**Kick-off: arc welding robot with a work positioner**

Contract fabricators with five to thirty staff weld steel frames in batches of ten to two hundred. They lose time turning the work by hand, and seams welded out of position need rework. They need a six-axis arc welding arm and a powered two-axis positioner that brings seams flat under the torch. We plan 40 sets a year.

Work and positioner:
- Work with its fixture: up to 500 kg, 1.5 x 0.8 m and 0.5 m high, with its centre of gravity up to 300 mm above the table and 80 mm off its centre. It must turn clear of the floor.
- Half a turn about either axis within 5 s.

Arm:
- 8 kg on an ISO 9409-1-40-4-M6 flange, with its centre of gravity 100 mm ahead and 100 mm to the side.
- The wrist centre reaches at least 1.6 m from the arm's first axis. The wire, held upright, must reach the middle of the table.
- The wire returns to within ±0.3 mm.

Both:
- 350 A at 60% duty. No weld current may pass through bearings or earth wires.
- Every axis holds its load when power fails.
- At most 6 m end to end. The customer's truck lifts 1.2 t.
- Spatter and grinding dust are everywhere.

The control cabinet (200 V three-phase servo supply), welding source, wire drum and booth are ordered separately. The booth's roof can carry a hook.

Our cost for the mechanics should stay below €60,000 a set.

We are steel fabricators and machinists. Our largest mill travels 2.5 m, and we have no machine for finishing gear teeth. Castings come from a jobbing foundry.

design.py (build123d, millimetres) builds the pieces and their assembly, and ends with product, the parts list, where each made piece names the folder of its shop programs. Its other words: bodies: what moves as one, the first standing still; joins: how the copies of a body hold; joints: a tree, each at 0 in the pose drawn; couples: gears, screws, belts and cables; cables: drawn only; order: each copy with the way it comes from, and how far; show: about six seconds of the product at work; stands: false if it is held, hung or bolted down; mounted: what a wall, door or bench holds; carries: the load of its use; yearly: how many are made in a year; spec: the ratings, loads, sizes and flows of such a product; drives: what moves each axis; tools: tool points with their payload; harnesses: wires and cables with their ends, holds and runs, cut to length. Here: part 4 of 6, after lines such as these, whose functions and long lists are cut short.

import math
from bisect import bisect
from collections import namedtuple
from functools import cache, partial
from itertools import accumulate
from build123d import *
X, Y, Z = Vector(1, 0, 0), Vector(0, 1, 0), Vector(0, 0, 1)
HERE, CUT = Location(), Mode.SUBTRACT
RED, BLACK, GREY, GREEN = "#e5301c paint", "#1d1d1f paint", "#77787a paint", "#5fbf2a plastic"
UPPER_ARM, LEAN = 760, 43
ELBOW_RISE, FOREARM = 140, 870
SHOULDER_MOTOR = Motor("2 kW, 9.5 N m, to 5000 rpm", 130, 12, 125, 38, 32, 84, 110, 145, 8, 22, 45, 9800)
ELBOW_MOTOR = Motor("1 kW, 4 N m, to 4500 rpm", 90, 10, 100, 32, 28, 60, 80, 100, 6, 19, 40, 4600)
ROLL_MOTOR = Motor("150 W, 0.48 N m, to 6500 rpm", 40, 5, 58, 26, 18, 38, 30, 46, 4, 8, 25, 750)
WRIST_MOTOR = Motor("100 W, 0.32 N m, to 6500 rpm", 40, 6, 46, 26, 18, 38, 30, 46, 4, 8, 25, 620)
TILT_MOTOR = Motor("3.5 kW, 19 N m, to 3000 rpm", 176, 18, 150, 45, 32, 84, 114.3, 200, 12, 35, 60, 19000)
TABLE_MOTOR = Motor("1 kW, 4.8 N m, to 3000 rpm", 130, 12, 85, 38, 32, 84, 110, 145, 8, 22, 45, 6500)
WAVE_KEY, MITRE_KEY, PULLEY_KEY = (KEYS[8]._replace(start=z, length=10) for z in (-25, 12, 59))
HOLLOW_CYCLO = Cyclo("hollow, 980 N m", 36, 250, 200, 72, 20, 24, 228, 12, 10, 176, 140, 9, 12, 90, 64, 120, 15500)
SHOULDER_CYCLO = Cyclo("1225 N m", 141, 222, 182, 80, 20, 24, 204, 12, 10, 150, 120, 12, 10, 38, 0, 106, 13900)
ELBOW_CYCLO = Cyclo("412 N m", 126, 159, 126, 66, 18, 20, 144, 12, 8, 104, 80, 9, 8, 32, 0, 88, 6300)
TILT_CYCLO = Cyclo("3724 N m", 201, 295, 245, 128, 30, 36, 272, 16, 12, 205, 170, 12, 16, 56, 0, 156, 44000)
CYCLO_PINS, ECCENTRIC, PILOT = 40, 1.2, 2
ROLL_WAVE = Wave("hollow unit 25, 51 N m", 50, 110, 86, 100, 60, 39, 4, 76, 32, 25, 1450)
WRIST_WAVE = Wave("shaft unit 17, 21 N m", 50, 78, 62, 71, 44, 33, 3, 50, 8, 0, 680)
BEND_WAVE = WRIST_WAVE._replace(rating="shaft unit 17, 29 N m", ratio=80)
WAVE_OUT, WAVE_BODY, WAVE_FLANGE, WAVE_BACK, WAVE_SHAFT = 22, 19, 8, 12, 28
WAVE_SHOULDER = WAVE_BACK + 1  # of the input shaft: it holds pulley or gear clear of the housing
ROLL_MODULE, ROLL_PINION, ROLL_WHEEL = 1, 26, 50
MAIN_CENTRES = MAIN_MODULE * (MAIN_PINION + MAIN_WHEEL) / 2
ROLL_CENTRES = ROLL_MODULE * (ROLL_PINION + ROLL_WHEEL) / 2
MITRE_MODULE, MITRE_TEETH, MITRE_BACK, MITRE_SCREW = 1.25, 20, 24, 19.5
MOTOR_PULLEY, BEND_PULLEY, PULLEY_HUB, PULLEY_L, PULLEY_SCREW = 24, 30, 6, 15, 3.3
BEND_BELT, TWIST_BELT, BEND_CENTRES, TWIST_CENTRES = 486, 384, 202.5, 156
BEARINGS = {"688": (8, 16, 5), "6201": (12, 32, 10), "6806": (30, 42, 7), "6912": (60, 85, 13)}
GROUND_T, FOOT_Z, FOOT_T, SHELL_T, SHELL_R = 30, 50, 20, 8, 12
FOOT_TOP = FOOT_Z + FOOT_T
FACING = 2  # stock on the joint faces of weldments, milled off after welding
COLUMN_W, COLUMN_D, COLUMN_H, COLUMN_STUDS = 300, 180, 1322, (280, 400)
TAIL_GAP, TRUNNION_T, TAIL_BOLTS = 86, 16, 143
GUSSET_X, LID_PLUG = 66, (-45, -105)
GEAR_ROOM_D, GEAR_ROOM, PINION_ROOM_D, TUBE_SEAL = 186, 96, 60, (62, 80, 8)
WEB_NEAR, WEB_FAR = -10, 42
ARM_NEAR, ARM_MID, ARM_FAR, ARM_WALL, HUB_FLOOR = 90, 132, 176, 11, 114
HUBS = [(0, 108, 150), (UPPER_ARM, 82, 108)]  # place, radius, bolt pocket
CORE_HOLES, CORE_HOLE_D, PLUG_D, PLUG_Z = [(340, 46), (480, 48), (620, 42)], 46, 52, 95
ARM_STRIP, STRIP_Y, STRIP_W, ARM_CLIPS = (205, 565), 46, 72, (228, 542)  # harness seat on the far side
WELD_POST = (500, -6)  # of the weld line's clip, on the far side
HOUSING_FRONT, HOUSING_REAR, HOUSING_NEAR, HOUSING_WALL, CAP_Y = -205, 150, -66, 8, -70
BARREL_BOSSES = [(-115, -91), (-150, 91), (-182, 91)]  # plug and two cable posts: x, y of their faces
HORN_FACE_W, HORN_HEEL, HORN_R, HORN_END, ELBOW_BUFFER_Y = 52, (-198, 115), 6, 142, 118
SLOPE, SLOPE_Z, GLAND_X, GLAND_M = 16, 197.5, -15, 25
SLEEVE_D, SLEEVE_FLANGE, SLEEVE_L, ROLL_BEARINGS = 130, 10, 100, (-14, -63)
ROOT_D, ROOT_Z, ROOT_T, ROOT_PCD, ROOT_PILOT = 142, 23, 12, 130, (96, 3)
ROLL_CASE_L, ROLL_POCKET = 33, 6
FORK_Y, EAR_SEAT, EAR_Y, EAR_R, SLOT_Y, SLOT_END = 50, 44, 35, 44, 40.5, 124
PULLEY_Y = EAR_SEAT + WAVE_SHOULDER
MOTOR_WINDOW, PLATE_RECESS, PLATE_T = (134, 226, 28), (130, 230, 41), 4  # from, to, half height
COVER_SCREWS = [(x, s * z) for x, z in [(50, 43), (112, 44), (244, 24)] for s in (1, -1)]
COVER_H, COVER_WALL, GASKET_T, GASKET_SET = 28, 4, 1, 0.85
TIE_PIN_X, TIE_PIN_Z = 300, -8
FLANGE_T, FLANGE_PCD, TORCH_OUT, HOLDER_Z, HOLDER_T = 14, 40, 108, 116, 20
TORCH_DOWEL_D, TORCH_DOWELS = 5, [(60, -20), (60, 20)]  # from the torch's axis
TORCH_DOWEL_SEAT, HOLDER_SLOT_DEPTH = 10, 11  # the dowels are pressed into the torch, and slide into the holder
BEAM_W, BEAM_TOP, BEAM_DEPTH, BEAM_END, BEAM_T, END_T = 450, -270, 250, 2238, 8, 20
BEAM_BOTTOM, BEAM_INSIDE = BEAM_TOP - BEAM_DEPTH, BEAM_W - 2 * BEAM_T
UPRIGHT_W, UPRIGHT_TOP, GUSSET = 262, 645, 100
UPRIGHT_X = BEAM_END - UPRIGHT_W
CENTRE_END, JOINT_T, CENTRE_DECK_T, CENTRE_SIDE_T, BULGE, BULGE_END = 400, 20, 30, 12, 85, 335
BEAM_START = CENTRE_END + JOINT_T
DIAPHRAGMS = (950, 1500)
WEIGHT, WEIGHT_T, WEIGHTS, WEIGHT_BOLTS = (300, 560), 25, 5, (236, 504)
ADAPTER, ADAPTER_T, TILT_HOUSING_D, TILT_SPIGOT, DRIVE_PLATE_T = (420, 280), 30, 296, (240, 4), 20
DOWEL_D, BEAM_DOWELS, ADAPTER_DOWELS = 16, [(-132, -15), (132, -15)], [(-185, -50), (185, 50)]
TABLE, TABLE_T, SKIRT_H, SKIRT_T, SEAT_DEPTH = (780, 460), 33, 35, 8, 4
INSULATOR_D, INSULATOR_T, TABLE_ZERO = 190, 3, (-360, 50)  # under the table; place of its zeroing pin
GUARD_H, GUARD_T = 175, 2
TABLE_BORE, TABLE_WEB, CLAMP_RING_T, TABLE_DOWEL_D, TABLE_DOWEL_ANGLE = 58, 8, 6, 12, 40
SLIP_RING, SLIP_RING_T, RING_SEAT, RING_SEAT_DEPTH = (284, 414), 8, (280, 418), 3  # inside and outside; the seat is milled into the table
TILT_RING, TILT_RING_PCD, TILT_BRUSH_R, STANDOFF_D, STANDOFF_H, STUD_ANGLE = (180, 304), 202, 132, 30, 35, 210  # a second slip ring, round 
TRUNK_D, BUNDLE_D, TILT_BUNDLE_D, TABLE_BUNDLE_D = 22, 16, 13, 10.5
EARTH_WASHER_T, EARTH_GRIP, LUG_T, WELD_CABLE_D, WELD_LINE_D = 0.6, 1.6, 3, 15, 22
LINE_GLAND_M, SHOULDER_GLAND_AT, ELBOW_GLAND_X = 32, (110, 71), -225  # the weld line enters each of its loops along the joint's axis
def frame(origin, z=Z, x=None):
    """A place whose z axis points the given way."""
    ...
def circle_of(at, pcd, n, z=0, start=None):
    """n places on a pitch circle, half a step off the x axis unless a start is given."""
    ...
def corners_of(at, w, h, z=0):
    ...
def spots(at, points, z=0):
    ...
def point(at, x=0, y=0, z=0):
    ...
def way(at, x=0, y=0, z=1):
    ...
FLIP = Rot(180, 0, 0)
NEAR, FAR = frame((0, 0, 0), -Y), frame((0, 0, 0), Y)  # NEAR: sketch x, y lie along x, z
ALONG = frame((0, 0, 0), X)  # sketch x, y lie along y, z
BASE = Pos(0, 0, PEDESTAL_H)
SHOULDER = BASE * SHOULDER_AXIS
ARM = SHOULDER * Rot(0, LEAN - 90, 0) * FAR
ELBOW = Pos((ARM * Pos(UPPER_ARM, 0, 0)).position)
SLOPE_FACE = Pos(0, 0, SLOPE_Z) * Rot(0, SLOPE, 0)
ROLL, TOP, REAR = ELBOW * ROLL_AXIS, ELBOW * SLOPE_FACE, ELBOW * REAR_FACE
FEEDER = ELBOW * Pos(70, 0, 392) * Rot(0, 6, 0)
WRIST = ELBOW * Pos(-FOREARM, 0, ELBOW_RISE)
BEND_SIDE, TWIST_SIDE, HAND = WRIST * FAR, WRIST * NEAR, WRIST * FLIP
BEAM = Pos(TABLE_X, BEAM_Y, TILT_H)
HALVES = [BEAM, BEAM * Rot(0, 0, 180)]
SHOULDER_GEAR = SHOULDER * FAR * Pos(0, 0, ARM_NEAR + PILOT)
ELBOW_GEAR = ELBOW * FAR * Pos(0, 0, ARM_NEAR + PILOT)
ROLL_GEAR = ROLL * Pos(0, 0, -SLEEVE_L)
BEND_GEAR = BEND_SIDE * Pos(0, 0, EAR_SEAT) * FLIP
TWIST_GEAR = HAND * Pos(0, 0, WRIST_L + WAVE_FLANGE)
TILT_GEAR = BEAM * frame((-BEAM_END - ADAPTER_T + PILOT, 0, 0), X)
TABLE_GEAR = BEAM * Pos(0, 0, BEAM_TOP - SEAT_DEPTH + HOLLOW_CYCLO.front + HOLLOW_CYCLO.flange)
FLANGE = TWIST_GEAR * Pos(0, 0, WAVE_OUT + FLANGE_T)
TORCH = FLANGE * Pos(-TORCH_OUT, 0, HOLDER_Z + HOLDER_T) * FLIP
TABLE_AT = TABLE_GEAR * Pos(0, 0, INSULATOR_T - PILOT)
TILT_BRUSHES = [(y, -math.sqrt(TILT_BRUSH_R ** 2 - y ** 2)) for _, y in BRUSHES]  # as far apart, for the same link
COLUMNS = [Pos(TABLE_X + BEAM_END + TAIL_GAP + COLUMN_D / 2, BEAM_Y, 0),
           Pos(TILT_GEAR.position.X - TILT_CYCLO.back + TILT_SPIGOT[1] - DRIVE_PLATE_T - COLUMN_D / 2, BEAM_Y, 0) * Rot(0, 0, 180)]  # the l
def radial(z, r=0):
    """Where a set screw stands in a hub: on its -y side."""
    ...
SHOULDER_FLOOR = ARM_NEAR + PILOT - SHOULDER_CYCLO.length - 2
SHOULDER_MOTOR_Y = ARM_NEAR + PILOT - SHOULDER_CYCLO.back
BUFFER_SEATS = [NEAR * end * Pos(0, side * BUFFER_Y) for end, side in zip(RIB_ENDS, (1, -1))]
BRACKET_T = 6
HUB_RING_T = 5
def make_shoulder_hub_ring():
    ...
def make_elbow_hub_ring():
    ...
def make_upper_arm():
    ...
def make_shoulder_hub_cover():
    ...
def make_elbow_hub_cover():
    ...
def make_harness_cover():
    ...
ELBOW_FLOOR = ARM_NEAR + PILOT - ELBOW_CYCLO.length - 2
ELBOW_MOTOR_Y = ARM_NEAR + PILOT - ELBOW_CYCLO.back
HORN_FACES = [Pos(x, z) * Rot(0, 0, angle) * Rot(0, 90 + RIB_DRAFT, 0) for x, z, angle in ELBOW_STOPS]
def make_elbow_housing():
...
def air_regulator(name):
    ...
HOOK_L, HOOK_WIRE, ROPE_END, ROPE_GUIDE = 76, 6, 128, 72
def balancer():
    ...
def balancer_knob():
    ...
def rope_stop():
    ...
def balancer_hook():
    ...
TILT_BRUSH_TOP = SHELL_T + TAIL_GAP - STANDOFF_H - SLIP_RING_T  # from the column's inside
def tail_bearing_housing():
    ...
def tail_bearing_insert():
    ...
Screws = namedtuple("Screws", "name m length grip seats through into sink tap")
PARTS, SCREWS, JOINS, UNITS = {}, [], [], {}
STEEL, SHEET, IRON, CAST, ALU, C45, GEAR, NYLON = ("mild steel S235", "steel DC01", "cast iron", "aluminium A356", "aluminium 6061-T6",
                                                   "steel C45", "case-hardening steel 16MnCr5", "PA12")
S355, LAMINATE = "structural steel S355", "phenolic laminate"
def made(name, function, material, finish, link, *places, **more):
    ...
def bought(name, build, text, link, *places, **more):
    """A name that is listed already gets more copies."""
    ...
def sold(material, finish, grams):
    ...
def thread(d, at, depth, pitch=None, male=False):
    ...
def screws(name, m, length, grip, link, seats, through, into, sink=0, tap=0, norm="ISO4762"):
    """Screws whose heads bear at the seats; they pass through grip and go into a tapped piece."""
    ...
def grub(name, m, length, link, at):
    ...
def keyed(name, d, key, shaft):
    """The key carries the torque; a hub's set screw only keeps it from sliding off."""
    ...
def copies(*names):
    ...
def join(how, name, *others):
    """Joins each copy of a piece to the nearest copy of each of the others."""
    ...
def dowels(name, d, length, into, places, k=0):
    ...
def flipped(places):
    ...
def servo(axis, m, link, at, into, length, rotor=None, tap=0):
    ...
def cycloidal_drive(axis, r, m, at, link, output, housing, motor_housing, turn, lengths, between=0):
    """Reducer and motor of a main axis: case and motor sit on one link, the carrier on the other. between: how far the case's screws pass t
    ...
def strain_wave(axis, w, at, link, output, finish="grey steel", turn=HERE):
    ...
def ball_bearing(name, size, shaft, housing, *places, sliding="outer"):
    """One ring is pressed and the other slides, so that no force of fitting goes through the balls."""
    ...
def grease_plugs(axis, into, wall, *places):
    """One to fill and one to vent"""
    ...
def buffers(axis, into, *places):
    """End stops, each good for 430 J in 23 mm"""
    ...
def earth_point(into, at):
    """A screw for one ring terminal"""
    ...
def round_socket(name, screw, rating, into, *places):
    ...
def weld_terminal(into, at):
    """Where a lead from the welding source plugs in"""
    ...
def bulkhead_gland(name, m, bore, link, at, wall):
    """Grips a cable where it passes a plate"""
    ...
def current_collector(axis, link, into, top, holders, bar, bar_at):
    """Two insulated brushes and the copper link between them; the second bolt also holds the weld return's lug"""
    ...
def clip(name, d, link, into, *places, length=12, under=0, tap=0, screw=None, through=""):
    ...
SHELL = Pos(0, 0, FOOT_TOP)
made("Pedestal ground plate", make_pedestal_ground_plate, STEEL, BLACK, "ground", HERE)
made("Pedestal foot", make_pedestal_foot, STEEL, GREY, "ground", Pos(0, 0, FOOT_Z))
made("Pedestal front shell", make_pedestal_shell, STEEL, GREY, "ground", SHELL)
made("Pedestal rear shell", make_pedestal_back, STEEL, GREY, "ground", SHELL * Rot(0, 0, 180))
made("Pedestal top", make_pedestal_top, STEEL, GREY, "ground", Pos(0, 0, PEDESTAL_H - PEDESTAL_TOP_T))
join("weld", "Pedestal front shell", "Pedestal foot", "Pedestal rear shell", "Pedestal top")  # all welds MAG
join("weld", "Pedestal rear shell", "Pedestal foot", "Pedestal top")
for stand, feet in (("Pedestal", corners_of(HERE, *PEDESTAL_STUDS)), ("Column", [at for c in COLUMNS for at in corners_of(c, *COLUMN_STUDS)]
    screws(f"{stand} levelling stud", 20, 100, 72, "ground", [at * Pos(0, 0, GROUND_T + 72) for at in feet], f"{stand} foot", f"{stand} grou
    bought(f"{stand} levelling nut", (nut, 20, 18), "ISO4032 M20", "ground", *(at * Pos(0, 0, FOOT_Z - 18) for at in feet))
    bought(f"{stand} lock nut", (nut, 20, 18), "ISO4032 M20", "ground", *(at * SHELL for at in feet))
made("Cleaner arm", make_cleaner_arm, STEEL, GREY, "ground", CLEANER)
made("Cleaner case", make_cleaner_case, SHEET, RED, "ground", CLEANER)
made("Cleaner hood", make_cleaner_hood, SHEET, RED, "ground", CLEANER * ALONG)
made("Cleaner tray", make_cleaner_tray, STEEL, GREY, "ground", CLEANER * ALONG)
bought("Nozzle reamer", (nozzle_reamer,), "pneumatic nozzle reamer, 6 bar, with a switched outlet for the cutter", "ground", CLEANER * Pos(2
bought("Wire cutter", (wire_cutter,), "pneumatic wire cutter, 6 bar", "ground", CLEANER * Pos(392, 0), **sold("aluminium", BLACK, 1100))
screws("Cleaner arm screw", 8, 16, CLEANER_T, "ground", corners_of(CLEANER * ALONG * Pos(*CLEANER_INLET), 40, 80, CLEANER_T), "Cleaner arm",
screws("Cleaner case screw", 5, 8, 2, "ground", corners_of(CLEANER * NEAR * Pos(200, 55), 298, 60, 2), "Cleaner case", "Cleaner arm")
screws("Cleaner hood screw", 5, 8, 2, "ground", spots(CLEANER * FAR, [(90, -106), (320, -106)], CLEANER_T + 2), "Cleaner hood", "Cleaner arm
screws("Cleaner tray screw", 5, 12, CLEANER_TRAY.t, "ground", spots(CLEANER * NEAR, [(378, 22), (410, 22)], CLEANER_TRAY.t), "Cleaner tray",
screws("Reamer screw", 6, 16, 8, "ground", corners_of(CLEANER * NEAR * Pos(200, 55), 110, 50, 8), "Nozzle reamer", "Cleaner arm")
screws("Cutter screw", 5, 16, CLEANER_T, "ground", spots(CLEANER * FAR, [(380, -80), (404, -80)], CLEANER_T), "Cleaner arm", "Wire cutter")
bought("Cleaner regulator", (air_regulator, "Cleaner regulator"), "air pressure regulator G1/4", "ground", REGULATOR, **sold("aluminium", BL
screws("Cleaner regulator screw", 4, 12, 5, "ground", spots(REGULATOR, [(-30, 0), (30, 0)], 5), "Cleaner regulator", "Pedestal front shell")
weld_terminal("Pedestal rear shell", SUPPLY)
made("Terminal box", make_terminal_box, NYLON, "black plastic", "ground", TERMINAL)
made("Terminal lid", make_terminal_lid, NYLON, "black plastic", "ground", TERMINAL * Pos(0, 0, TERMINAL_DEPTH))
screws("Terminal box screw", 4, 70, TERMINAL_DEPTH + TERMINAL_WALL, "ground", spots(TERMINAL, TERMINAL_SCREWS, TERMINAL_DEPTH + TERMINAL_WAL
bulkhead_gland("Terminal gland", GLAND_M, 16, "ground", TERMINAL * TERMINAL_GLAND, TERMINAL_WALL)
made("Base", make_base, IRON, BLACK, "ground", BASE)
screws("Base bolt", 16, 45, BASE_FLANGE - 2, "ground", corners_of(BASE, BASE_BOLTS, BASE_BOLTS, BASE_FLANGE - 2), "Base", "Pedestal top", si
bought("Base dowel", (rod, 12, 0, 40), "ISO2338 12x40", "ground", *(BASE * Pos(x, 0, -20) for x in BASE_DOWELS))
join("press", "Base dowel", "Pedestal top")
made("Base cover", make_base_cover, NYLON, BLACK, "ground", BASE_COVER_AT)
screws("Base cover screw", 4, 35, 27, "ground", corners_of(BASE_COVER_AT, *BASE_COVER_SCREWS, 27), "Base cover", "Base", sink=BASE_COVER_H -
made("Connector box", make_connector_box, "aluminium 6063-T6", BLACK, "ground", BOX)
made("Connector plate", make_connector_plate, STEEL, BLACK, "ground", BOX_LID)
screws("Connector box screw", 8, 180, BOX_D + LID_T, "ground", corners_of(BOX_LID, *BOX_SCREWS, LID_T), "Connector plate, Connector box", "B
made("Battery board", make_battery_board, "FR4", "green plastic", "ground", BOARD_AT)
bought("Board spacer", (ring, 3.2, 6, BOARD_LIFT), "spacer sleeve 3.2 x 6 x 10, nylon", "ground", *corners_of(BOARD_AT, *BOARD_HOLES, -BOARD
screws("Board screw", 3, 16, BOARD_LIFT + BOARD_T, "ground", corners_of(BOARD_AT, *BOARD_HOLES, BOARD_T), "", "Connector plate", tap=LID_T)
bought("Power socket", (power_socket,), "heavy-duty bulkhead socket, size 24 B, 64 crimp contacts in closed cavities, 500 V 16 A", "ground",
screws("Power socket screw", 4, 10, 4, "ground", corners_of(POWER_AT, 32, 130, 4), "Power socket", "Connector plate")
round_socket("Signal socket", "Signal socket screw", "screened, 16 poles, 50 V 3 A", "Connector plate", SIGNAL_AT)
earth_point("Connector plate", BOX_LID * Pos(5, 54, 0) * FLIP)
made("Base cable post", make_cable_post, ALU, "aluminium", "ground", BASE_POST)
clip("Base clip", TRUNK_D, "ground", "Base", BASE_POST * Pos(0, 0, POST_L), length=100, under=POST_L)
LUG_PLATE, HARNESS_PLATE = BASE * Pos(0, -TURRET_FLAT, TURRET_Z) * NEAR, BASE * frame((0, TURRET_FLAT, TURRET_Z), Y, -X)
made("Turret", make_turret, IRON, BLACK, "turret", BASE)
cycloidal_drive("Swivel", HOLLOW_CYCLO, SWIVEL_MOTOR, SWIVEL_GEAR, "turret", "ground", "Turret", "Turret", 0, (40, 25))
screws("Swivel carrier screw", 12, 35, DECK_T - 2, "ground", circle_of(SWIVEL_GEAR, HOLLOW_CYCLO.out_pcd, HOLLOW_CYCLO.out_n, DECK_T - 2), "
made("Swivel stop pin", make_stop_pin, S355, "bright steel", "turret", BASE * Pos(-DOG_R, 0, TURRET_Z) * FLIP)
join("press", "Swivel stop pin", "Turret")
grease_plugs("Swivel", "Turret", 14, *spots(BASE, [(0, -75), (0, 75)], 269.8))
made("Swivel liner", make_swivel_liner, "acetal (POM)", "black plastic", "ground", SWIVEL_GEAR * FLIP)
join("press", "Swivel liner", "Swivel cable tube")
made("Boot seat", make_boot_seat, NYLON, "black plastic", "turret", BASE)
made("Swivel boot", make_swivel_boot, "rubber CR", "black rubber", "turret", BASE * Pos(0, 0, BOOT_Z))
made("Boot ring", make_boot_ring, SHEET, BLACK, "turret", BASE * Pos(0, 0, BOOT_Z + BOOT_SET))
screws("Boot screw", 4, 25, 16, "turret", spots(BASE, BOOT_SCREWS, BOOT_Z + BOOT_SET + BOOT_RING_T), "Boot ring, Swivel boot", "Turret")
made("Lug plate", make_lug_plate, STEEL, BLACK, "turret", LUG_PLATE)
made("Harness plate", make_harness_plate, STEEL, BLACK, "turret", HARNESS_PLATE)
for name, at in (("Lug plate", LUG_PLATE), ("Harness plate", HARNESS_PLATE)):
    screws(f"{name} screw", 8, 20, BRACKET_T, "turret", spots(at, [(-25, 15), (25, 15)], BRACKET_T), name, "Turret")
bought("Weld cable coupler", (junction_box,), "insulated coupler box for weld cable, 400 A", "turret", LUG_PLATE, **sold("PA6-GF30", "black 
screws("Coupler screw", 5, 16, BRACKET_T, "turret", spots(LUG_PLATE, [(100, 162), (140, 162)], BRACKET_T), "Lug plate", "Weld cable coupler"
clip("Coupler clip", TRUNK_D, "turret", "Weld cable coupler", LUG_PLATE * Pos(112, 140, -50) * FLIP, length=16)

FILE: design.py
clip("Turret clip", TRUNK_D, "turret", "Turret", BASE * frame((-24, WEB_NEAR, 392), -Y, -Z))
clip("Rim clip", BUNDLE_D, "turret", "Turret", BASE * Pos(MAIN_CENTRES + 68, 0, 250) * ALONG)
clip("Shoulder clip", BUNDLE_D, "turret", "Harness plate", HARNESS_PLATE * Pos(10, 50, BRACKET_T) * Rot(0, 0, 30), length=10)
clip("Plate clip", WELD_LINE_D, "turret", "Harness plate", HARNESS_PLATE * Pos(-28, 42) * Rot(0, 180, 0), length=8)
bulkhead_gland("Shoulder gland", LINE_GLAND_M, WELD_LINE_D, "turret", HARNESS_PLATE * Pos(*SHOULDER_GLAND_AT, BRACKET_T), BRACKET_T)

# ---- Axis 2 and upper arm
DUCT = ARM * Pos(sum(ARM_CLIPS) / 2, STRIP_Y, ARM_FAR)
made("Upper arm", make_upper_arm, CAST, RED, "upper arm", ARM)
cycloidal_drive("Shoulder", SHOULDER_CYCLO, SHOULDER_MOTOR, SHOULDER_GEAR, "turret", "upper arm", "Turret", "Turret", 0, (40, 25))
for axis, r, gear, length, washer, cover, (x, _, pocket) in (("Shoulder", SHOULDER_CYCLO, SHOULDER_GEAR, 45, make_shoulder_hub_ring, make_shoulder_hub_cover, HUBS[0]),
                                                             ("Elbow", ELBOW_CYCLO, ELBOW_GEAR, 40, make_elbow_hub_ring, make_elbow_hub_cover, HUBS[1])):
    web = HUB_FLOOR - ARM_NEAR - PILOT
    made(f"{axis} hub ring", washer, S355, "bright steel", "upper arm", gear * Pos(0, 0, web))
    screws(f"{axis} carrier screw", r.out_m, length, web + HUB_RING_T, "upper arm", circle_of(gear, r.out_pcd, r.out_n, web + HUB_RING_T), f"{axis} hub ring, Upper arm", f"{axis} reducer carrier")
    made(f"{axis} hub cover", cover, NYLON, RED, "upper arm", ARM * Pos(x, 0, ARM_FAR))
    screws(f"{axis} hub cover screw", 4, 10, 3, "upper arm", circle_of(ARM * Pos(x, 0), pocket + 21, 4, ARM_FAR + 3), f"{axis} hub cover", "Upper arm")
bought("Core plug", (hole_plug,), "ribbed hole plug 46, LDPE", "upper arm", *flipped(spots(ARM, CORE_HOLES, PLUG_Z)), flexible=True, **sold("LDPE", "black plastic", 4))
join("press", "Core plug", "Upper arm")
buffers("Shoulder", "Turret", *(SHOULDER * seat for seat in BUFFER_SEATS))
grease_plugs("Shoulder", "Turret", SHOULDER_FLOOR - SHOULDER_MOTOR_Y, *spots(SHOULDER * NEAR, [(0, -80), (0, 80)], -SHOULDER_MOTOR_Y))
clip("Arm clip", BUNDLE_D, "upper arm", "Upper arm", *(ARM * Pos(x, STRIP_Y - clip_eye(BUNDLE_D)[1], ARM_FAR) for x in ARM_CLIPS), tap=18)
made("Weld line post", make_cable_post, ALU, "aluminium", "upper arm", ARM * Pos(*WELD_POST, ARM_FAR))
clip("Weld line clip", WELD_LINE_D, "upper arm", "Upper arm", ARM * Pos(*WELD_POST, ARM_FAR + POST_L) * Rot(0, 0, -LEAN), length=110, under=POST_L, tap=21)
made("Harness cover", make_harness_cover, NYLON, RED, "upper arm", DUCT)
screws("Harness cover screw", 4, 10, 3, "upper arm", corners_of(DUCT, 220, 48, 3), "Harness cover", "Upper arm")

# ---- Axis 3 and elbow housing
CAP = ELBOW * Pos(0, CAP_Y, 0) * NEAR
BARREL_PLUG, *ELBOW_POSTS = (ELBOW * frame((x, y, ELBOW_RISE), Y * y, (-1, 0, 1)) for x, y in BARREL_BOSSES)
GLAND, REAR_GLAND = TOP * Pos(GLAND_X, 0), REAR * Pos(0, REAR_GLAND_Z, REAR_COVER_H)
made("Elbow housing", make_elbow_housing, CAST, RED, "elbow housing", ELBOW, threads=[thread(GLAND_M, SLOPE_FACE * Pos(GLAND_X, 0), 9, 1.5)])
cycloidal_drive("Elbow", ELBOW_CYCLO, ELBOW_MOTOR, ELBOW_GEAR, "elbow housing", "upper arm", "Elbow housing", "Elbow housing", 0, (35, 20))
grease_plugs("Elbow", "Elbow housing", ELBOW_FLOOR - ELBOW_MOTOR_Y, *spots(ELBOW * NEAR, [(0, -55), (0, 55)], -ELBOW_MOTOR_Y))
buffers("Elbow", "Elbow housing", *(ELBOW * NEAR * face * Pos(ELBOW_BUFFER_Y, 0) for face in HORN_FACES))
made("Motor cap", make_motor_cap, CAST, RED, "elbow housing", CAP)
screws("Motor cap screw", 4, 16, CAP_FLANGE, "elbow housing", circle_of(CAP, 161, 4, CAP_FLANGE), "Motor cap", "Elbow housing", tap=13)
BRIDGES = spots(REAR, [(0, -26), (0, 32)])  # for the plug pairs, and to tie the wrist's harness to
made("Plug bridge", make_plug_bridge, STEEL, "zinc steel", "elbow housing", *BRIDGES)
screws("Plug bridge screw", 4, 10, BRIDGE_T, "elbow housing", [seat for at in BRIDGES for seat in circle_of(at, 72, 2, BRIDGE_T, 0)], "Plug bridge", "Elbow housing", tap=12)
made("Rear cover", make_rear_cover, NYLON, RED, "elbow housing", REAR)
screws("Rear cover screw", 5, 25, 17, "elbow housing", corners_of(REAR, *REAR_SCREWS, 17), "Rear cover", "Elbow housing", sink=7, tap=12)
screws("Barrel plug", 10, 16, 0, "elbow housing", [BARREL_PLUG], "", "Elbow housing", tap=21, norm="ISO4017")  # shuts the port for the housing's leak test
PARTS["Barrel plug"].entry["finish"] = "brass"
GLAND_PLATE = ELBOW * Pos(ELBOW_GLAND_X, BARREL_BOSSES[1][1] + POST_L, ELBOW_RISE) * FAR
made("Elbow cable post", make_cable_post, ALU, "aluminium", "elbow housing", *ELBOW_POSTS)
made("Gland plate", make_gland_plate, STEEL, BLACK, "elbow housing", GLAND_PLATE)
clip("Elbow clip", BUNDLE_D, "elbow housing", "Elbow housing", ELBOW_POSTS[0] * Pos(0, 0, POST_L + BRACKET_T), length=110, under=POST_L + BRACKET_T, tap=21, through="Gland plate")
screws("Gland plate screw", 6, 110, POST_L + BRACKET_T, "elbow housing", [ELBOW_POSTS[1] * Pos(0, 0, POST_L + BRACKET_T)], "Gland plate", "Elbow housing")
bulkhead_gland("Elbow gland", LINE_GLAND_M, WELD_LINE_D, "elbow housing", GLAND_PLATE * Pos(0, 0, BRACKET_T), BRACKET_T)
bought("Harness gland", (gland, GLAND_M, 16), "cable gland M25 x 1.5, 11 to 17 mm", "elbow housing", GLAND, threads=[thread(GLAND_M, HERE, 8, 1.5, True)], **sold("PA6", "black plastic", 18))
bought("Feeder gland", (gland, 12, 6.4), "cable gland M12 x 1.5, 3 to 6.5 mm", "elbow housing", REAR_GLAND, threads=[thread(12, HERE, 8, 1.5, True)], **sold("brass", "nickel", 12))
bought("Feeder gland nut", (nut, 12, 3.5), "gland lock nut M12 x 1.5", "elbow housing", REAR_GLAND * Pos(0, 0, -4) * FLIP,
       threads=[thread(12, Pos(0, 0, 3.5), 3.5, 1.5)], **sold("brass", "nickel", 4))

# ---- Axis 4
ROLL_CASE_AT = ROLL_GEAR * Pos(0, 0, -WAVE_FLANGE) * FLIP
ROLL_WHEEL_AT = ROLL_GEAR * Pos(0, 0, -WAVE_SHOULDER) * FLIP
ROLL_MOTOR_AT = ROLL_GEAR * Pos(ROLL_CENTRES, 0, -WAVE_FLANGE - ROLL_CASE_L)
ROLL_ROTOR_AT = ROLL_MOTOR_AT * Rot(0, 0, 180 / ROLL_PINION)
ROLL_PINION_AT = ROLL_ROTOR_AT * Pos(0, 0, 3.5)
made("Roll sleeve", make_roll_sleeve, ALU, RED, "elbow housing", ROLL)
screws("Roll sleeve screw", 5, 20, SLEEVE_FLANGE, "elbow housing", circle_of(ROLL, 152, 8, SLEEVE_FLANGE), "Roll sleeve", "Elbow housing")
made("Roll shaft", make_roll_shaft, C45, "bright steel", "forearm", ROLL, threads=[thread(60, Pos(0, 0, ROLL_BEARINGS[1] + 1), 16, 2, True)])
ball_bearing("Roll front bearing", "6912", "Roll shaft", "Roll sleeve", ROLL * Pos(0, 0, ROLL_BEARINGS[0]))
ball_bearing("Roll rear bearing", "6912", "Roll shaft", "Roll sleeve", ROLL * Pos(0, 0, ROLL_BEARINGS[1]))
made("Roll spacer", make_roll_spacer, C45, "bright steel", "forearm", ROLL * Pos(0, 0, ROLL_BEARINGS[1] + BEARINGS["6912"][2]))
bought("Roll lock nut", (lock_nut,), "lock nut KM12, M60 x 2", "forearm", ROLL * Pos(0, 0, ROLL_BEARINGS[1] - NUT_W),
       threads=[thread(60, Pos(0, 0, NUT_W), NUT_W, 2)], **sold("steel", "bright steel", 160))
bought("Roll seal", (lip_seal, *ROLL_SEAL), "rotary shaft seal 70 x 90 x 10, type A, nbr", "elbow housing", ROLL, **sold("rubber NBR", "black rubber", 38))
join("press", "Roll seal", "Roll sleeve")
strain_wave("Roll", ROLL_WAVE, ROLL_GEAR, "elbow housing", "forearm")
screws("Roll output screw", 4, 16, 8, "forearm", circle_of(ROLL_GEAR, ROLL_WAVE.out_pcd, 8, WAVE_OUT + 8), "Roll shaft", "Roll reducer flexspline")
made("Roll gear case", make_roll_gear_case, ALU, "aluminium", "elbow housing", ROLL_CASE_AT)
screws("Roll case screw", 4, 50, ROLL_CASE_L + WAVE_FLANGE, "elbow housing", circle_of(ROLL_CASE_AT, ROLL_WAVE.pcd, 6, ROLL_CASE_L), "Roll gear case", "Roll sleeve")
made("Roll gear", make_roll_gear, GEAR, "bright steel", "roll input", ROLL_WHEEL_AT, threads=[thread(4, radial(4, 21), 5)])
grub("Roll gear set screw", 4, 5, "roll input", ROLL_WHEEL_AT * radial(4, 21))
made("Roll pinion", make_roll_pinion, GEAR, "bright steel", "roll rotor", ROLL_PINION_AT, threads=[thread(4, radial(4, 9), 5)])
grub("Roll set screw", 4, 5, "roll rotor", ROLL_PINION_AT * radial(4, 9))
servo("Roll", ROLL_MOTOR, "elbow housing", ROLL_MOTOR_AT * Rot(0, 0, 90), "Roll gear case", 12, ROLL_ROTOR_AT, tap=11)
made("Roll liner", make_roll_liner, "acetal (POM)", "white plastic", "elbow housing", ROLL_CASE_AT * Pos(0, 0, ROLL_CASE_L))
screws("Roll liner screw", 3, 8, 3, "elbow housing", circle_of(ROLL_CASE_AT, 29, 2, ROLL_CASE_L + 3), "Roll liner", "Roll gear case")

# ---- Forearm, axes 5 and 6
MITRE_TURN = Rot(0, 0, 180 / MITRE_TEETH)
made("Forearm", make_forearm, CAST, RED, "forearm", WRIST)
screws("Forearm screw", 6, 20, ROOT_T, "forearm", circle_of(ROLL, ROOT_PCD, 8, ROOT_Z + ROOT_T), "Forearm", "Roll shaft", tap=13)
bought("Forearm dowel", (rod, 5, 0, 20), "ISO2338 5x20", "forearm", ROLL * ROOT_DOWEL * Pos(0, 0, ROOT_Z - 10))
join("press", "Forearm dowel", "Roll shaft")
bought("Tie pin", (rod, 6, 0, 100), "ISO2338 6x100", "forearm", WRIST * Pos(TIE_PIN_X, -50, TIE_PIN_Z) * FAR)
join("press", "Tie pin", "Forearm")
made("Wrist body", make_wrist_body, ALU, RED, "wrist", WRIST)
strain_wave("Bend", BEND_WAVE, BEND_GEAR, "forearm", "wrist")
strain_wave("Twist", WRIST_WAVE, TWIST_GEAR, "wrist", "flange", RED, MITRE_TURN)
screws("Bend case screw", 4, 16, WAVE_FLANGE, "forearm", circle_of(BEND_SIDE, WRIST_WAVE.pcd, 6, EAR_SEAT + WAVE_FLANGE), "", "Forearm", tap=10)
screws("Bend output screw", 3, 12, WRIST_WEB, "wrist", circle_of(BEND_GEAR, WRIST_WAVE.out_pcd, 8, WAVE_OUT + WRIST_WEB), "Wrist body", "Bend reducer flexspline")
screws("Twist case screw", 4, 16, WAVE_FLANGE, "wrist", circle_of(TWIST_GEAR, WRIST_WAVE.pcd, 6), "", "Wrist body")
screws("Twist output screw", 3, 16, 9, "flange", circle_of(TWIST_GEAR, WRIST_WAVE.out_pcd, 8, WAVE_OUT + 9), "Tool flange", "Twist reducer flexspline", sink=5)
made("Wrist trunnion", make_wrist_trunnion, C45, "bright steel", "wrist", TWIST_SIDE)
screws("Wrist trunnion screw", 4, 12, TRUNNION_TOP - TRUNNION_FOOT, "wrist", circle_of(TWIST_SIDE, TRUNNION_PCD, 4, TRUNNION_TOP), "Wrist trunnion", "Wrist body")
made("Bearing cap", make_bearing_cap, ALU, "aluminium", "forearm", TWIST_SIDE)
screws("Bearing cap screw", 4, 16, WAVE_FLANGE, "forearm", circle_of(TWIST_SIDE, WRIST_WAVE.pcd, 6, EAR_SEAT + WAVE_FLANGE), "Bearing cap", "Forearm", tap=10)
ball_bearing("Ear bearing", "6806", "Wrist trunnion", "Bearing cap", TWIST_SIDE * Pos(0, 0, EAR_BEARING[0]))
made("Cross shaft", make_cross_shaft, C45, "bright steel", "cross shaft", TWIST_SIDE)
ball_bearing("Mitre bearing", "688", "Cross shaft", "Wrist trunnion", TWIST_SIDE * Pos(0, 0, MITRE_BACK), sliding="inner")
ball_bearing("Pulley bearing", "688", "Cross shaft", "Wrist trunnion", TWIST_SIDE * Pos(0, 0, PULLEY_Y - BEARINGS["688"][2]), sliding="inner")
made("Twist shaft", make_twist_shaft, C45, "bright steel", "twist input", HAND * MITRE_TURN)
ball_bearing("Twist bearing", "6201", "Twist shaft", "Wrist body", HAND * Pos(0, 0, MITRE_BACK))
made("Twist sleeve", make_twist_sleeve, ALU, "aluminium", "wrist", HAND)
for name, key, shaft in (("Cross shaft key", PULLEY_KEY, "Cross shaft"), ("Cross shaft key", MITRE_KEY, "Cross shaft"), ("Twist input key", MITRE_KEY, "Twist shaft")):
    keyed(name, 8, key, shaft)
for name, link, at in (("Driving mitre gear", "cross shaft", TWIST_SIDE), ("Driven mitre gear", "twist input", HAND * MITRE_TURN)):
    bought(name, (mitre_gear,), f"{name.lower()}, module 1.25, 20 teeth, bore 8 with keyway, hardened", link, at, threads=[thread(4, radial(MITRE_SCREW, 8), 4)], **sold("alloy steel", "blackened steel", 24))
    grub(f"{name} set screw", 4, 4, link, at * radial(MITRE_SCREW, 8))
for axis, side, up, centres, teeth, length, driven in (("Bend", BEND_SIDE, -Z, BEND_CENTRES, BEND_PULLEY, BEND_BELT, "bend input"),
                                                       ("Twist", TWIST_SIDE, Z, TWIST_CENTRES, MOTOR_PULLEY, TWIST_BELT, "cross shaft")):
    at = frame(point(side, centres, 0, FORK_Y - PLATE_T), way(side), up)
    made(f"{axis} motor plate", make_motor_plate, STEEL, "zinc steel", "forearm", at)
    screws(f"{axis} plate screw", 4, 12, PLATE_T, "forearm", spots(at, [(-34, 0), (34, 0)], PLATE_T), "", "Forearm", tap=11)
    servo(axis, WRIST_MOTOR, "forearm", at, f"{axis} motor plate", 10, side * Pos(centres, 0, FORK_Y - PLATE_T))
    for name, n, link, x in ((f"{axis} motor pulley", MOTOR_PULLEY, f"{axis.lower()} rotor", centres), (f"{axis} pulley", teeth, driven, 0)):
        bought(name, (pulley, n), f"timing pulley HTD 3M, {n} teeth, 6 mm belt, bore 8 with keyway", link, side * Pos(x, 0, PULLEY_Y),
               threads=[thread(4, radial(PULLEY_SCREW, 8), 4)], **sold("aluminium", "aluminium", n * n / 55))
        grub(f"{name} set screw", 4, 4, link, side * Pos(x, 0, PULLEY_Y) * radial(PULLEY_SCREW, 8))
    bought(f"{axis} belt", (belt, teeth, centres), f"timing belt round-tooth 3 mm, 6 wide, endless, {length} long", "forearm",
           side * Pos(0, 0, PULLEY_Y + PULLEY_HUB + 1.5), flexible=True, **sold("rubber", "black rubber", length / 75))
COVERS = [side * Pos(0, 0, FORK_Y + GASKET_SET) for side in (TWIST_SIDE, BEND_SIDE)]
made("Cover gasket", make_cover_gasket, "rubber NBR", "black rubber", "forearm", *(at * Pos(0, 0, -GASKET_SET) for at in COVERS))
made("Wrist cover", make_wrist_cover, CAST, RED, "forearm", *COVERS)
for name, at in zip(("Near cover screw", "Far cover screw"), COVERS):
    screws(name, 4, 25, 16 + GASKET_SET, "forearm", spots(at, COVER_SCREWS, 16), "Wrist cover", "Forearm", sink=7, tap=15)

# ---- Flange and torch
made("Tool flange", make_tool_flange, C45, "bright steel", "flange", TWIST_GEAR * Pos(0, 0, WAVE_OUT))
bought("Flange dowel", (rod, FLANGE_DOWEL_D, 0, 16), "ISO2338 6x16", "flange", FLANGE * FLANGE_DOWEL * Pos(0, 0, -10))
join("press", "Flange dowel", "Tool flange")
for unit, text, link, at, members in (
        ("Breakaway", "pneumatic torch breakaway with collision switch", "flange", FLANGE,
         [("Breakaway head", breakaway_head, "aluminium", "aluminium", 170), ("Breakaway bellows", breakaway_body, "aluminium", "black rubber", 260),
          ("Breakaway ring", breakaway_ring, "aluminium", "aluminium", 280), ("Breakaway cylinder", breakaway_cylinder, "aluminium", BLACK, 290)]),
        ("Torch", "robot MAG torch 350 A, with brake and seam finder", "flange", TORCH,
         [("Torch body", torch_body, "aluminium", "#c0282e paint", 850), ("Torch wire brake", torch_wire_brake, "PA6", "black plastic", 250),
          ("Torch neck", torch_neck, "brass", "black plastic", 620), ("Gas nozzle", gas_nozzle, "copper", "nickel", 70),
          ("Contact tip", contact_tip, "copper", "copper", 30), ("Search contact", search_contact, "aluminium", "#8e2420 paint", 90)]),
        ("Feeder", "four-roll MAG feeder unit, 48 V 80 W", "elbow housing", FEEDER,  # its roll block is insulated from its drive
         [("Feeder drive", feeder_drive, "aluminium", BLACK, 2300), ("Feeder roll block", feeder_rolls, "aluminium", "aluminium", 1900),
          ("Feeder torch socket", feeder_socket, "brass", "brass", 480)])):
    UNITS[unit] = [name for name, *_ in members]
    for name, function, *look in members:
        bought(name, (function,), text, link, at, **sold(*look))
made("Tool adapter", make_tool_adapter, ALU, "aluminium", "flange", FLANGE)
screws("Tool adapter screw", 6, 25, 13, "flange", circle_of(FLANGE, FLANGE_PCD, 4, 13), "Tool adapter", "Tool flange", sink=7, tap=17)
screws("Breakaway screw", 5, 16, 9, "flange", [FLANGE * Rot(0, 0, turn) * radial(12, 21) for turn in (180, 270)], "Tool adapter", "Breakaway head", sink=7)  # draw the stem against its bore
made("Torch holder", make_torch_holder, ALU, "#c0282e paint", "flange", FLANGE * Pos(0, 0, HOLDER_Z))
screws("Holder screw", 5, 30, HOLDER_T, "flange", circle_of(FLANGE, 68, 4, HOLDER_Z + HOLDER_T, 0), "Torch holder", "Breakaway ring")
screws("Torch screw", 6, 30, HOLDER_T, "flange", spots(TORCH, [(52, -13), (52, 13)], HOLDER_T), "Torch holder", "Torch body")
dowels("Torch dowel", TORCH_DOWEL_D, 20, "Torch body", spots(TORCH, TORCH_DOWELS, -TORCH_DOWEL_SEAT))

# ---- Feeder bracket and wire supply
CHEEK = TOP * Pos(0, FEEDER_Y + BRACKET_T, 0) * NEAR
VALVE, BRAKE_VALVE, AIR = CHEEK * Pos(158, 46, BRACKET_T), CHEEK * Pos(62, 40) * FLIP, TOP * Pos(-66, -34)
SADDLES = {name: Pos(top) * Rot(0, lean, 0) * Pos(0, 0, -SADDLE_R) * NEAR for name, top, lean in (("Upper saddle", (775, 150, 2765), -8), ("Lower saddle", (820, 100, 2425), 22))}
HOOK = Pos(point(SADDLES["Upper saddle"], 0, SADDLE_R + SADDLE_EYE)) * Pos(0, 0, 5 - HOOK_WIRE / 2 - 0.03)
BALANCER = HOOK * Pos(0, 0, HOOK_L + ROPE_END + ROPE_GUIDE)
made("Feeder foot", make_feeder_foot, STEEL, BLACK, "elbow housing", TOP)
made("Feeder cheek", make_feeder_cheek, STEEL, BLACK, "elbow housing", CHEEK)
join("weld", "Feeder cheek", "Feeder foot")
screws("Feeder foot screw", 6, 16, BRACKET_T, "elbow housing", corners_of(TOP * Pos(62, -3), 64, 50, BRACKET_T), "Feeder foot", "Elbow housing")
screws("Feeder screw", 6, 20, BRACKET_T, "elbow housing", corners_of(FEEDER * FAR * Pos(45, 60), 50, 50, FEEDER_Y + BRACKET_T), "Feeder cheek", "Feeder drive")
clip("Feeder clip", WELD_LINE_D, "elbow housing", "Feeder cheek", FEEDER * frame((45, FEEDER_Y + BRACKET_T, -80), Y, -X), length=8)
bought("Gas valve", (gas_valve,), "shielding gas solenoid valve 24 V 6 W", "elbow housing", VALVE, **sold("aluminium", "aluminium", 420))
screws("Gas valve screw", 4, 10, 5, "elbow housing", corners_of(VALVE, 48, 48, 5), "Gas valve", "Feeder cheek")
bought("Wire brake valve", (brake_valve,), "3/2 solenoid air valve 24 V 2 W", "elbow housing", BRAKE_VALVE, **sold("aluminium", "black plastic", 90))
screws("Gas valve screw", 4, 10, 4, "elbow housing", spots(BRAKE_VALVE, [(0, -19), (0, 19)], 4), "Wire brake valve", "Feeder cheek")
bought("Breakaway regulator", (air_regulator, "Breakaway regulator"), "air pressure regulator G1/8, with a through port", "elbow housing", AIR, **sold("aluminium", "white plastic", 240))
screws("Breakaway regulator screw", 4, 12, 5, "elbow housing", spots(AIR, [(-30, 0), (30, 0)], 5), "Breakaway regulator", "Elbow housing", tap=11)
for (name, at), link in zip(SADDLES.items(), ("balancer rope", "lower saddle")):
    made(name, make_hose_saddle, NYLON, "#e8c619 plastic", link, at)
REEL = "spring balancer 1 to 2 kg, 1.6 m of rope"
bought("Balancer", (balancer,), REEL, "ground", BALANCER, **sold("steel", "zinc steel", 560))
bought("Balancer knob", (balancer_knob,), REEL, "ground", BALANCER, **sold("PA6", "#6e1a1a plastic", 40))
bought("Balancer rope stop", (rope_stop,), REEL, "balancer rope", BALANCER * Pos(0, 0, -ROPE_GUIDE - 11), **sold("PA6", "white plastic", 6))
bought("Balancer hook", (balancer_hook,), REEL, "balancer rope", HOOK, **sold("steel", "zinc steel", 40))
UNITS["Balancer"] = ["Balancer", "Balancer knob", "Balancer rope stop", "Balancer hook"]
join("linked", "Upper saddle", "Balancer hook")
SPOOL = Pos(1552, 775, 1640)  # the supply lines end on the spool housing, which is left out with the booth's wall that carries it

# ---- Columns and axis 7
INNER, OUTER = ([c * SHELL * Rot(0, 0, turn) for c in COLUMNS] for turn in (-90, 90))
TAIL, TAIL_END, DRIVE_END = INNER[0] * COLUMN_AXIS, *(half * Pos(BEAM_END, 0, 0) * ALONG for half in HALVES)
DRIVE_PLATE = TILT_GEAR * Pos(0, 0, TILT_SPIGOT[1] - TILT_CYCLO.back - DRIVE_PLATE_T)
made("Column ground plate", make_column_ground_plate, STEEL, BLACK, "ground", *COLUMNS)
made("Column foot", make_column_foot, STEEL, GREY, "ground", *(c * Pos(0, 0, FOOT_Z) for c in COLUMNS))
made("Tail shell", make_tail_shell, STEEL, GREY, "ground", INNER[0])
made("Drive shell", make_drive_shell, STEEL, GREY, "ground", INNER[1])
made("Column back", make_column_back, STEEL, GREY, "ground", *OUTER)
made("Column gusset", make_column_gusset, STEEL, GREY, "ground",
     *(c * Rot(0, 0, turn) * Pos(-GUSSET_X - SHELL_T / 2, COLUMN_W / 2, FOOT_TOP) * ALONG for c in COLUMNS for turn in (0, 180)))

made("Column lid", make_column_lid, STEEL, GREY, "ground", *(c * Pos(0, 0, COLUMN_H) for c in COLUMNS))
made("Drive plate", make_drive_plate, STEEL, GREY, "ground", DRIVE_PLATE)
for name in ("Tail shell", "Drive shell"):
    join("weld", name, "Column foot", "Column back", "Column lid")
join("weld", "Column back", "Column foot", "Column lid")
join("weld", "Column gusset", "Column foot")
JOINS += [[gusset, shell, "weld"] for gusset, shell in zip(copies("Column gusset"), ("Tail shell-1", "Column back-1", "Drive shell-1", "Column back-2"))]
join("weld", "Drive plate", "Drive shell", "Column lid")
bought("Lid plug", (hole_plug,), "ribbed hole plug 46, LDPE", "ground", *(c * Pos(*LID_PLUG, COLUMN_H + SHELL_T) for c in COLUMNS), flexible=True, **sold("LDPE", "black plastic", 4))
join("press", "Lid plug", "Column lid")
made("Column cover", make_column_cover, NYLON, GREY, "ground", *(at * COLUMN_AXIS for at in OUTER))
screws("Column cover screw", 5, 12, 4, "ground", [s for at in OUTER for s in corners_of(at * COLUMN_AXIS * Pos(0, -47), 214, 220, 4)], "Column cover", "Column back")
for name, rating, place in zip(("Column socket", "Column signal socket"), ("7 poles, 500 V 25 A", "screened, 6 poles, 50 V 3 A"), COLUMN_SOCKETS_AT):
    round_socket(name, "Column socket screw", rating, "Column back", *(at * COLUMN_AXIS * place for at in OUTER))
for name, d, at in zip(("Tail clip", "Drive clip"), (TABLE_BUNDLE_D, TILT_BUNDLE_D), OUTER):
    clip(name, d, "ground", "Column back", at * COLUMN_AXIS * Pos(14, -225, -SHELL_T) * FLIP * Rot(0, 0, 90), length=10)
for at in OUTER:
    earth_point("Column back", at * COLUMN_AXIS * Pos(-70, -225, -SHELL_T) * FLIP * Rot(0, 0, -90))
weld_terminal("Tail shell", INNER[0] * RETURN_AT)
UCF = "four-bolt flange bearing for a 60 shaft, UCF212 pattern, with grub screw insert"
bought("Tail bearing housing", (tail_bearing_housing,), UCF, "ground", TAIL, **sold("cast iron", BLACK, 3100))
bought("Tail bearing insert", (tail_bearing_insert,), UCF, "beam", TAIL, threads=[thread(10, radial(59, 37.8), 7.8)], **sold("bearing steel", "bright steel", 1100))
UNITS["Tail bearing"] = ["Tail bearing housing", "Tail bearing insert"]
grub("Tail set screw", 10, 10, "beam", TAIL * radial(59, 40))
screws("Tail bearing bolt", 16, 45, 20 + SHELL_T, "ground", corners_of(TAIL, TAIL_BOLTS, TAIL_BOLTS, 20), "Tail bearing housing, Tail shell", None, norm="ISO4017")
bought("Tail bearing nut", (nut, 16, 14.8), "ISO4032 M16", "ground", *flipped(corners_of(TAIL, TAIL_BOLTS, TAIL_BOLTS, -SHELL_T)))
made("Tail trunnion", make_tail_trunnion, C45, "bright steel", "beam", TAIL_END)
screws("Trunnion screw", 10, 20, 5.5, "beam", circle_of(TAIL_END, 130, 8, 5.5), "Tail trunnion", "Tail upright back", sink=10.5, tap=END_T)
made("Trunnion liner", make_trunnion_liner, "acetal (POM)", "white plastic", "beam", TAIL_END)
join("press", "Trunnion liner", "Tail trunnion")
STANDOFFS, STUD, TAIL_WALL = circle_of(TAIL_END, TILT_RING_PCD, 6, start=0), TAIL_END * STUD_AT, TAIL * Pos(0, 0, -SHELL_T)
SCREWS.append(Screws("Ring standoff", 8, 12, 0, STANDOFFS, [], "Tail upright back", 0, END_T))
bought("Ring standoff", (standoff,), f"standoff insulator {STANDOFF_H} high, with stud and insert M8", "beam", *STANDOFFS, threads=[thread(8, HERE, 12, male=True)], **sold("bakelite", "brown plastic", 50))
made("Tilt slip ring", make_tilt_slip_ring, "copper", "copper", "beam", TAIL_END * Pos(0, 0, STANDOFF_H))
screws("Tilt ring screw", 8, 20, SLIP_RING_T, "beam", [at * Pos(0, 0, STANDOFF_H + SLIP_RING_T) for at in STANDOFFS], "Tilt slip ring", "Ring standoff")
made("Return bush", make_return_bush, LAMINATE, "brown plastic", "beam", STUD)
made("Return stud", make_return_stud, "copper", "copper", "beam", STUD)
screws("Return stud bolt", 10, 25, SLIP_RING_T, "beam", [STUD * Pos(0, 0, STANDOFF_H + SLIP_RING_T)], "Tilt slip ring", "Return stud", norm="ISO4017")
screws("Return lug bolt", 10, 25, LUG_T, "beam", [STUD * Pos(0, 0, STUD_END - LUG_T) * FLIP], "", "Return stud", norm="ISO4017")
current_collector("Tilt", "ground", "Tail shell", TILT_BRUSH_TOP, [at * Rot(0, 0, 90) for at in spots(TAIL_WALL, TILT_BRUSHES[::-1])], "Tilt link", TAIL_WALL * Pos(0, TILT_BRUSHES[0][1]) * Rot(0, 0, 90))
made("Tilt housing", make_tilt_housing, STEEL, GREY, "ground", TILT_GEAR * Pos(0, 0, -TILT_CYCLO.back))
dowels("Tilt housing dowel", 12, 40, "Drive plate", spots(DRIVE_PLATE, TILT_DOWELS))
cycloidal_drive("Tilt", TILT_CYCLO, TILT_MOTOR, TILT_GEAR, "ground", "beam", "Drive plate", "Tilt housing", -90, (140, 30), TILT_SEAT - TILT_SPIGOT[1])
grease_plugs("Tilt", "Tilt housing", 26, *(TILT_GEAR * Rot(0, 0, turn) * radial(TILT_FLOOR + 4.2 - TILT_CYCLO.back, TILT_HOUSING_D / 2) for turn in (0, 180)))
made("Tilt adapter", make_tilt_adapter, STEEL, RED, "beam", DRIVE_END)
screws("Tilt carrier screw", 16, 35, 11, "beam", circle_of(TILT_GEAR, TILT_CYCLO.out_pcd, TILT_CYCLO.out_n, 11), "Tilt adapter", "Tilt reducer carrier", sink=17)
screws("Adapter bolt", 16, 50, ADAPTER_T, "beam", spots(DRIVE_END, [(x, y) for x in (-185, 185) for y in (-100, 0, 100)], ADAPTER_T), "Tilt adapter", "Drive upright back")

# ---- Beam halves
BEAM_MID, WEIGHT_AT = BEAM_TOP - BEAM_DEPTH / 2, Pos(BEAM_END - UPRIGHT_W / 2, 0, UPRIGHT_TOP)


def both(*places):
    return [half * at for half in HALVES for at in places]


made("Beam bottom", make_beam_bottom, STEEL, RED, "beam", *both(Pos(BEAM_START, 0, BEAM_BOTTOM)))
made("Beam top", make_beam_top, STEEL, RED, "beam", *both(Pos(BEAM_START, 0, BEAM_TOP - BEAM_T)))
made("Beam side", make_beam_side, STEEL, RED, "beam", *both(Pos(0, -BEAM_INSIDE / 2) * NEAR, Pos(0, BEAM_W / 2) * NEAR))
made("Beam diaphragm", make_beam_diaphragm, STEEL, RED, "beam", *both(*(Pos(x, 0, BEAM_MID) * ALONG for x in DIAPHRAGMS)))
made("Beam flange", make_beam_flange, STEEL, RED, "beam", *both(Pos(CENTRE_END, 0, BEAM_MID) * ALONG))
made("Upright front", make_upright_front, STEEL, RED, "beam", *both(Pos(UPRIGHT_X, 0, 0) * ALONG))
made("Tail upright back", make_upright_back, STEEL, RED, "beam", TAIL_END * Pos(0, 0, -END_T))
made("Drive upright back", make_upright_back, STEEL, RED, "beam", DRIVE_END * Pos(0, 0, -END_T))
made("Upright cap", make_upright_cap, STEEL, RED, "beam", *both(WEIGHT_AT))
for k, back in ((1, "Tail upright back-1"), (2, "Drive upright back-1")):
    pair = (2 * k - 1, 2 * k)
    across = [back, f"Beam flange-{k}", f"Upright front-{k}", *(f"Beam diaphragm-{n}" for n in pair)]
    JOINS += [[f"Beam side-{n}", other, "weld"] for n in pair for other in (*across, f"Beam bottom-{k}", f"Beam top-{k}", f"Upright cap-{k}")]
    JOINS += [[f"Beam bottom-{k}", other, "weld"] for other in across] + [[f"Beam top-{k}", other, "weld"] for other in across[1:3]]
    JOINS += [[f"Upright cap-{k}", other, "weld"] for other in (back, across[2])]
for k, flange in enumerate(PARTS["Beam flange"].places):
    dowels("Beam dowel", DOWEL_D, 40, "Beam flange", spots(flange, BEAM_DOWELS, -JOINT_T), k)
dowels("Beam dowel", DOWEL_D, 40, "Tilt adapter", spots(DRIVE_END, ADAPTER_DOWELS, -16))
CLIP_BAR_AT = BEAM * Pos(CLIP_BAR) * ALONG
made("Clip bar", make_clip_bar, STEEL, RED, "beam", CLIP_BAR_AT)
JOINS += [["Clip bar-1", side, "weld"] for side in copies("Beam side")[:2]]
made("Beam conduit", make_beam_conduit, "PVC", "grey plastic", "beam", BEAM * Pos(PIPE_START, 0, BEAM_MID) * ALONG)
join("glue", "Beam conduit", "Beam flange", "Upright front")  # bedded in polyurethane sealant
HAND_HOLES = [end * Pos(0, HAND_HOLE_Z, FACING) for end in (TAIL_END, DRIVE_END)]
made("Hand hole cover", make_hand_hole_cover, SHEET, RED, "beam", *HAND_HOLES)
for end, at in zip(("Tail", "Drive"), HAND_HOLES):
    screws("Hand hole screw", 6, 12, 2, "beam", corners_of(at, HAND_HOLE[0] + 14, HAND_HOLE[1] + 14, 2), "Hand hole cover", f"{end} upright back", tap=END_T + FACING)
made("Counterweight", make_weight, STEEL, BLACK, "beam", *both(*(WEIGHT_AT * Pos(0, 0, WEIGHT_T * (k + 1)) for k in range(WEIGHTS))))
STACK = WEIGHT_T * (WEIGHTS + 1)
screws("Weight bolt", 16, 170, STACK, "beam", both(*flipped(corners_of(WEIGHT_AT, *WEIGHT_BOLTS))), "", None, norm="ISO4017")
bought("Lifting eye", (ring_nut,), "ring nut DIN582 M16", "beam", *both(*(at * Rot(0, 0, turn) for at, turn in zip(corners_of(WEIGHT_AT, *WEIGHT_BOLTS, STACK), (30, -30, -40, -40)))),
       threads=[thread(16, Pos(0, 0, 16), 16)], **sold("steel", "blackened steel", 240))

# ---- Centre housing, axis 8 and table
CASE_SCREWS = [(-115, -100), (-115, 100), (110, -104), (110, 104)]
made("Centre deck", make_centre_deck, STEEL, RED, "beam", BEAM * Pos(0, 0, BEAM_TOP - CENTRE_DECK_T))
made("Centre end", make_centre_end, STEEL, RED, "beam", *both(Pos(CENTRE_END - JOINT_T, 0, BEAM_MID) * ALONG))
made("Centre side", make_centre_side, STEEL, RED, "beam", *both(Pos(0, CENTRE_SIDE_T - BEAM_W / 2, BEAM_BOTTOM + CENTRE_H / 2) * NEAR))
join("weld", "Centre end", "Centre deck")
join("weld", "Centre side", "Centre deck")
JOINS += [[a, b, "weld"] for a in copies("Centre side") for b in copies("Centre end")]
screws("Beam bolt", 16, 40, JOINT_T, "beam", [s for at in PARTS["Centre end"].places for s in flipped(spots(at, [(x, y) for x in (-175, -90, 90, 175) for y in (-90, 60)]))],
       "Centre end", "Beam flange")
made("Guard", make_guard, SHEET, BLACK, "beam", *both(Pos(0, -BEAM_W / 2 - GUARD_T, BEAM_TOP - CENTRE_DECK_T)))
screws("Guard screw", 8, 16, GUARD_T, "beam", [s for at in PARTS["Guard"].places for s in corners_of(at * NEAR * Pos(0, -GUARD_H / 2), 2 * CENTRE_END - JOINT_T, 140, 0)], "Guard", "Centre end")
PARTS["Guard screw"].entry["finish"] = "zinc steel"
made("Table gear case", make_table_gear_case, ALU, "aluminium", "beam", TABLE_GEAR)
screws("Gear case screw", 8, 50, 35, "beam", flipped(spots(TABLE_GEAR, CASE_SCREWS, TABLE_CASE_TOP - 35)), "Table gear case", "Centre deck", sink=15)
bought("Gear case dowel", (rod, 8, 0, 30), "ISO2338 8x30", "beam", *spots(TABLE_GEAR, TABLE_CASE_DOWELS, TABLE_CASE_TOP - 15))
join("press", "Gear case dowel", "Centre deck")

cycloidal_drive("Table", HOLLOW_CYCLO, TABLE_MOTOR, TABLE_GEAR, "beam", "table", "Centre deck", "Table gear case", 180, (40, 25))
grease_plugs("Table", "Table gear case", HOLLOW_CYCLO.back - GEAR_ROOM, *spots(TABLE_GEAR * FLIP, [(0, -75), (0, 75)], HOLLOW_CYCLO.back))
clip("Deck clip", TABLE_BUNDLE_D, "beam", "Centre deck", *flipped(spots(BEAM, [(250, 160), (-230, 160)], BEAM_TOP - CENTRE_DECK_T)))
clip("Return clip", WELD_CABLE_D, "beam", "Centre deck", BEAM * Pos(230, -130, BEAM_TOP - CENTRE_DECK_T) * FLIP, screw="Deck clip screw")
for name, d, side in (("Deck clip", TABLE_BUNDLE_D, 1), ("Return clip", WELD_CABLE_D, -1)):
    clip(name, d, "beam", "Clip bar", CLIP_BAR_AT * Pos(side * 32, 0, CLIP_BAR_T) * Rot(0, 0, side * 90), screw="Deck clip screw", tap=CLIP_BAR_T)
made("Table plate", make_table_plate, STEEL, BLACK, "table", TABLE_AT)
made("Long skirt", make_long_skirt, STEEL, BLACK, "table", *(TABLE_AT * Rot(0, 0, turn) * Pos(0, SKIRT_T - TABLE[1] / 2, -SKIRT_H / 2) * NEAR for turn in (0, 180)))
made("Short skirt", make_short_skirt, STEEL, BLACK, "table", *(TABLE_AT * Rot(0, 0, turn) * Pos(TABLE[0] / 2 - SKIRT_T, 0, -SKIRT_H / 2) * ALONG for turn in (0, 180)))
join("weld", "Long skirt", "Table plate")
join("weld", "Short skirt", "Table plate")
CLAMP_RING, WASHER_T = TABLE_AT * Pos(0, 0, WEB_TOP + INSULATOR_T), 3
made("Table insulator", make_table_insulator, LAMINATE, "brown plastic", "table", TABLE_GEAR, CLAMP_RING * Rot(0, 0, 2 * TABLE_DOWEL_ANGLE) * FLIP)
made("Insulating bush", make_insulating_bush, LAMINATE, "brown plastic", "table", *(TABLE_AT * at * Pos(0, 0, PILOT) for at in TABLE_BOLTS))
made("Dowel bush", make_dowel_bush, LAMINATE, "brown plastic", "table", *(TABLE_AT * at * Pos(0, 0, PILOT) for at in TABLE_DOWELS))
join("press", "Dowel bush", "Table plate")
dowels("Table dowel", TABLE_DOWEL_D, 24, "Table reducer carrier", [TABLE_GEAR * at * Pos(0, 0, INSULATOR_T + BUSH_L - 24) for at in TABLE_DOWELS])
made("Table clamp ring", make_table_clamp_ring, S355, "zinc steel", "table", CLAMP_RING)
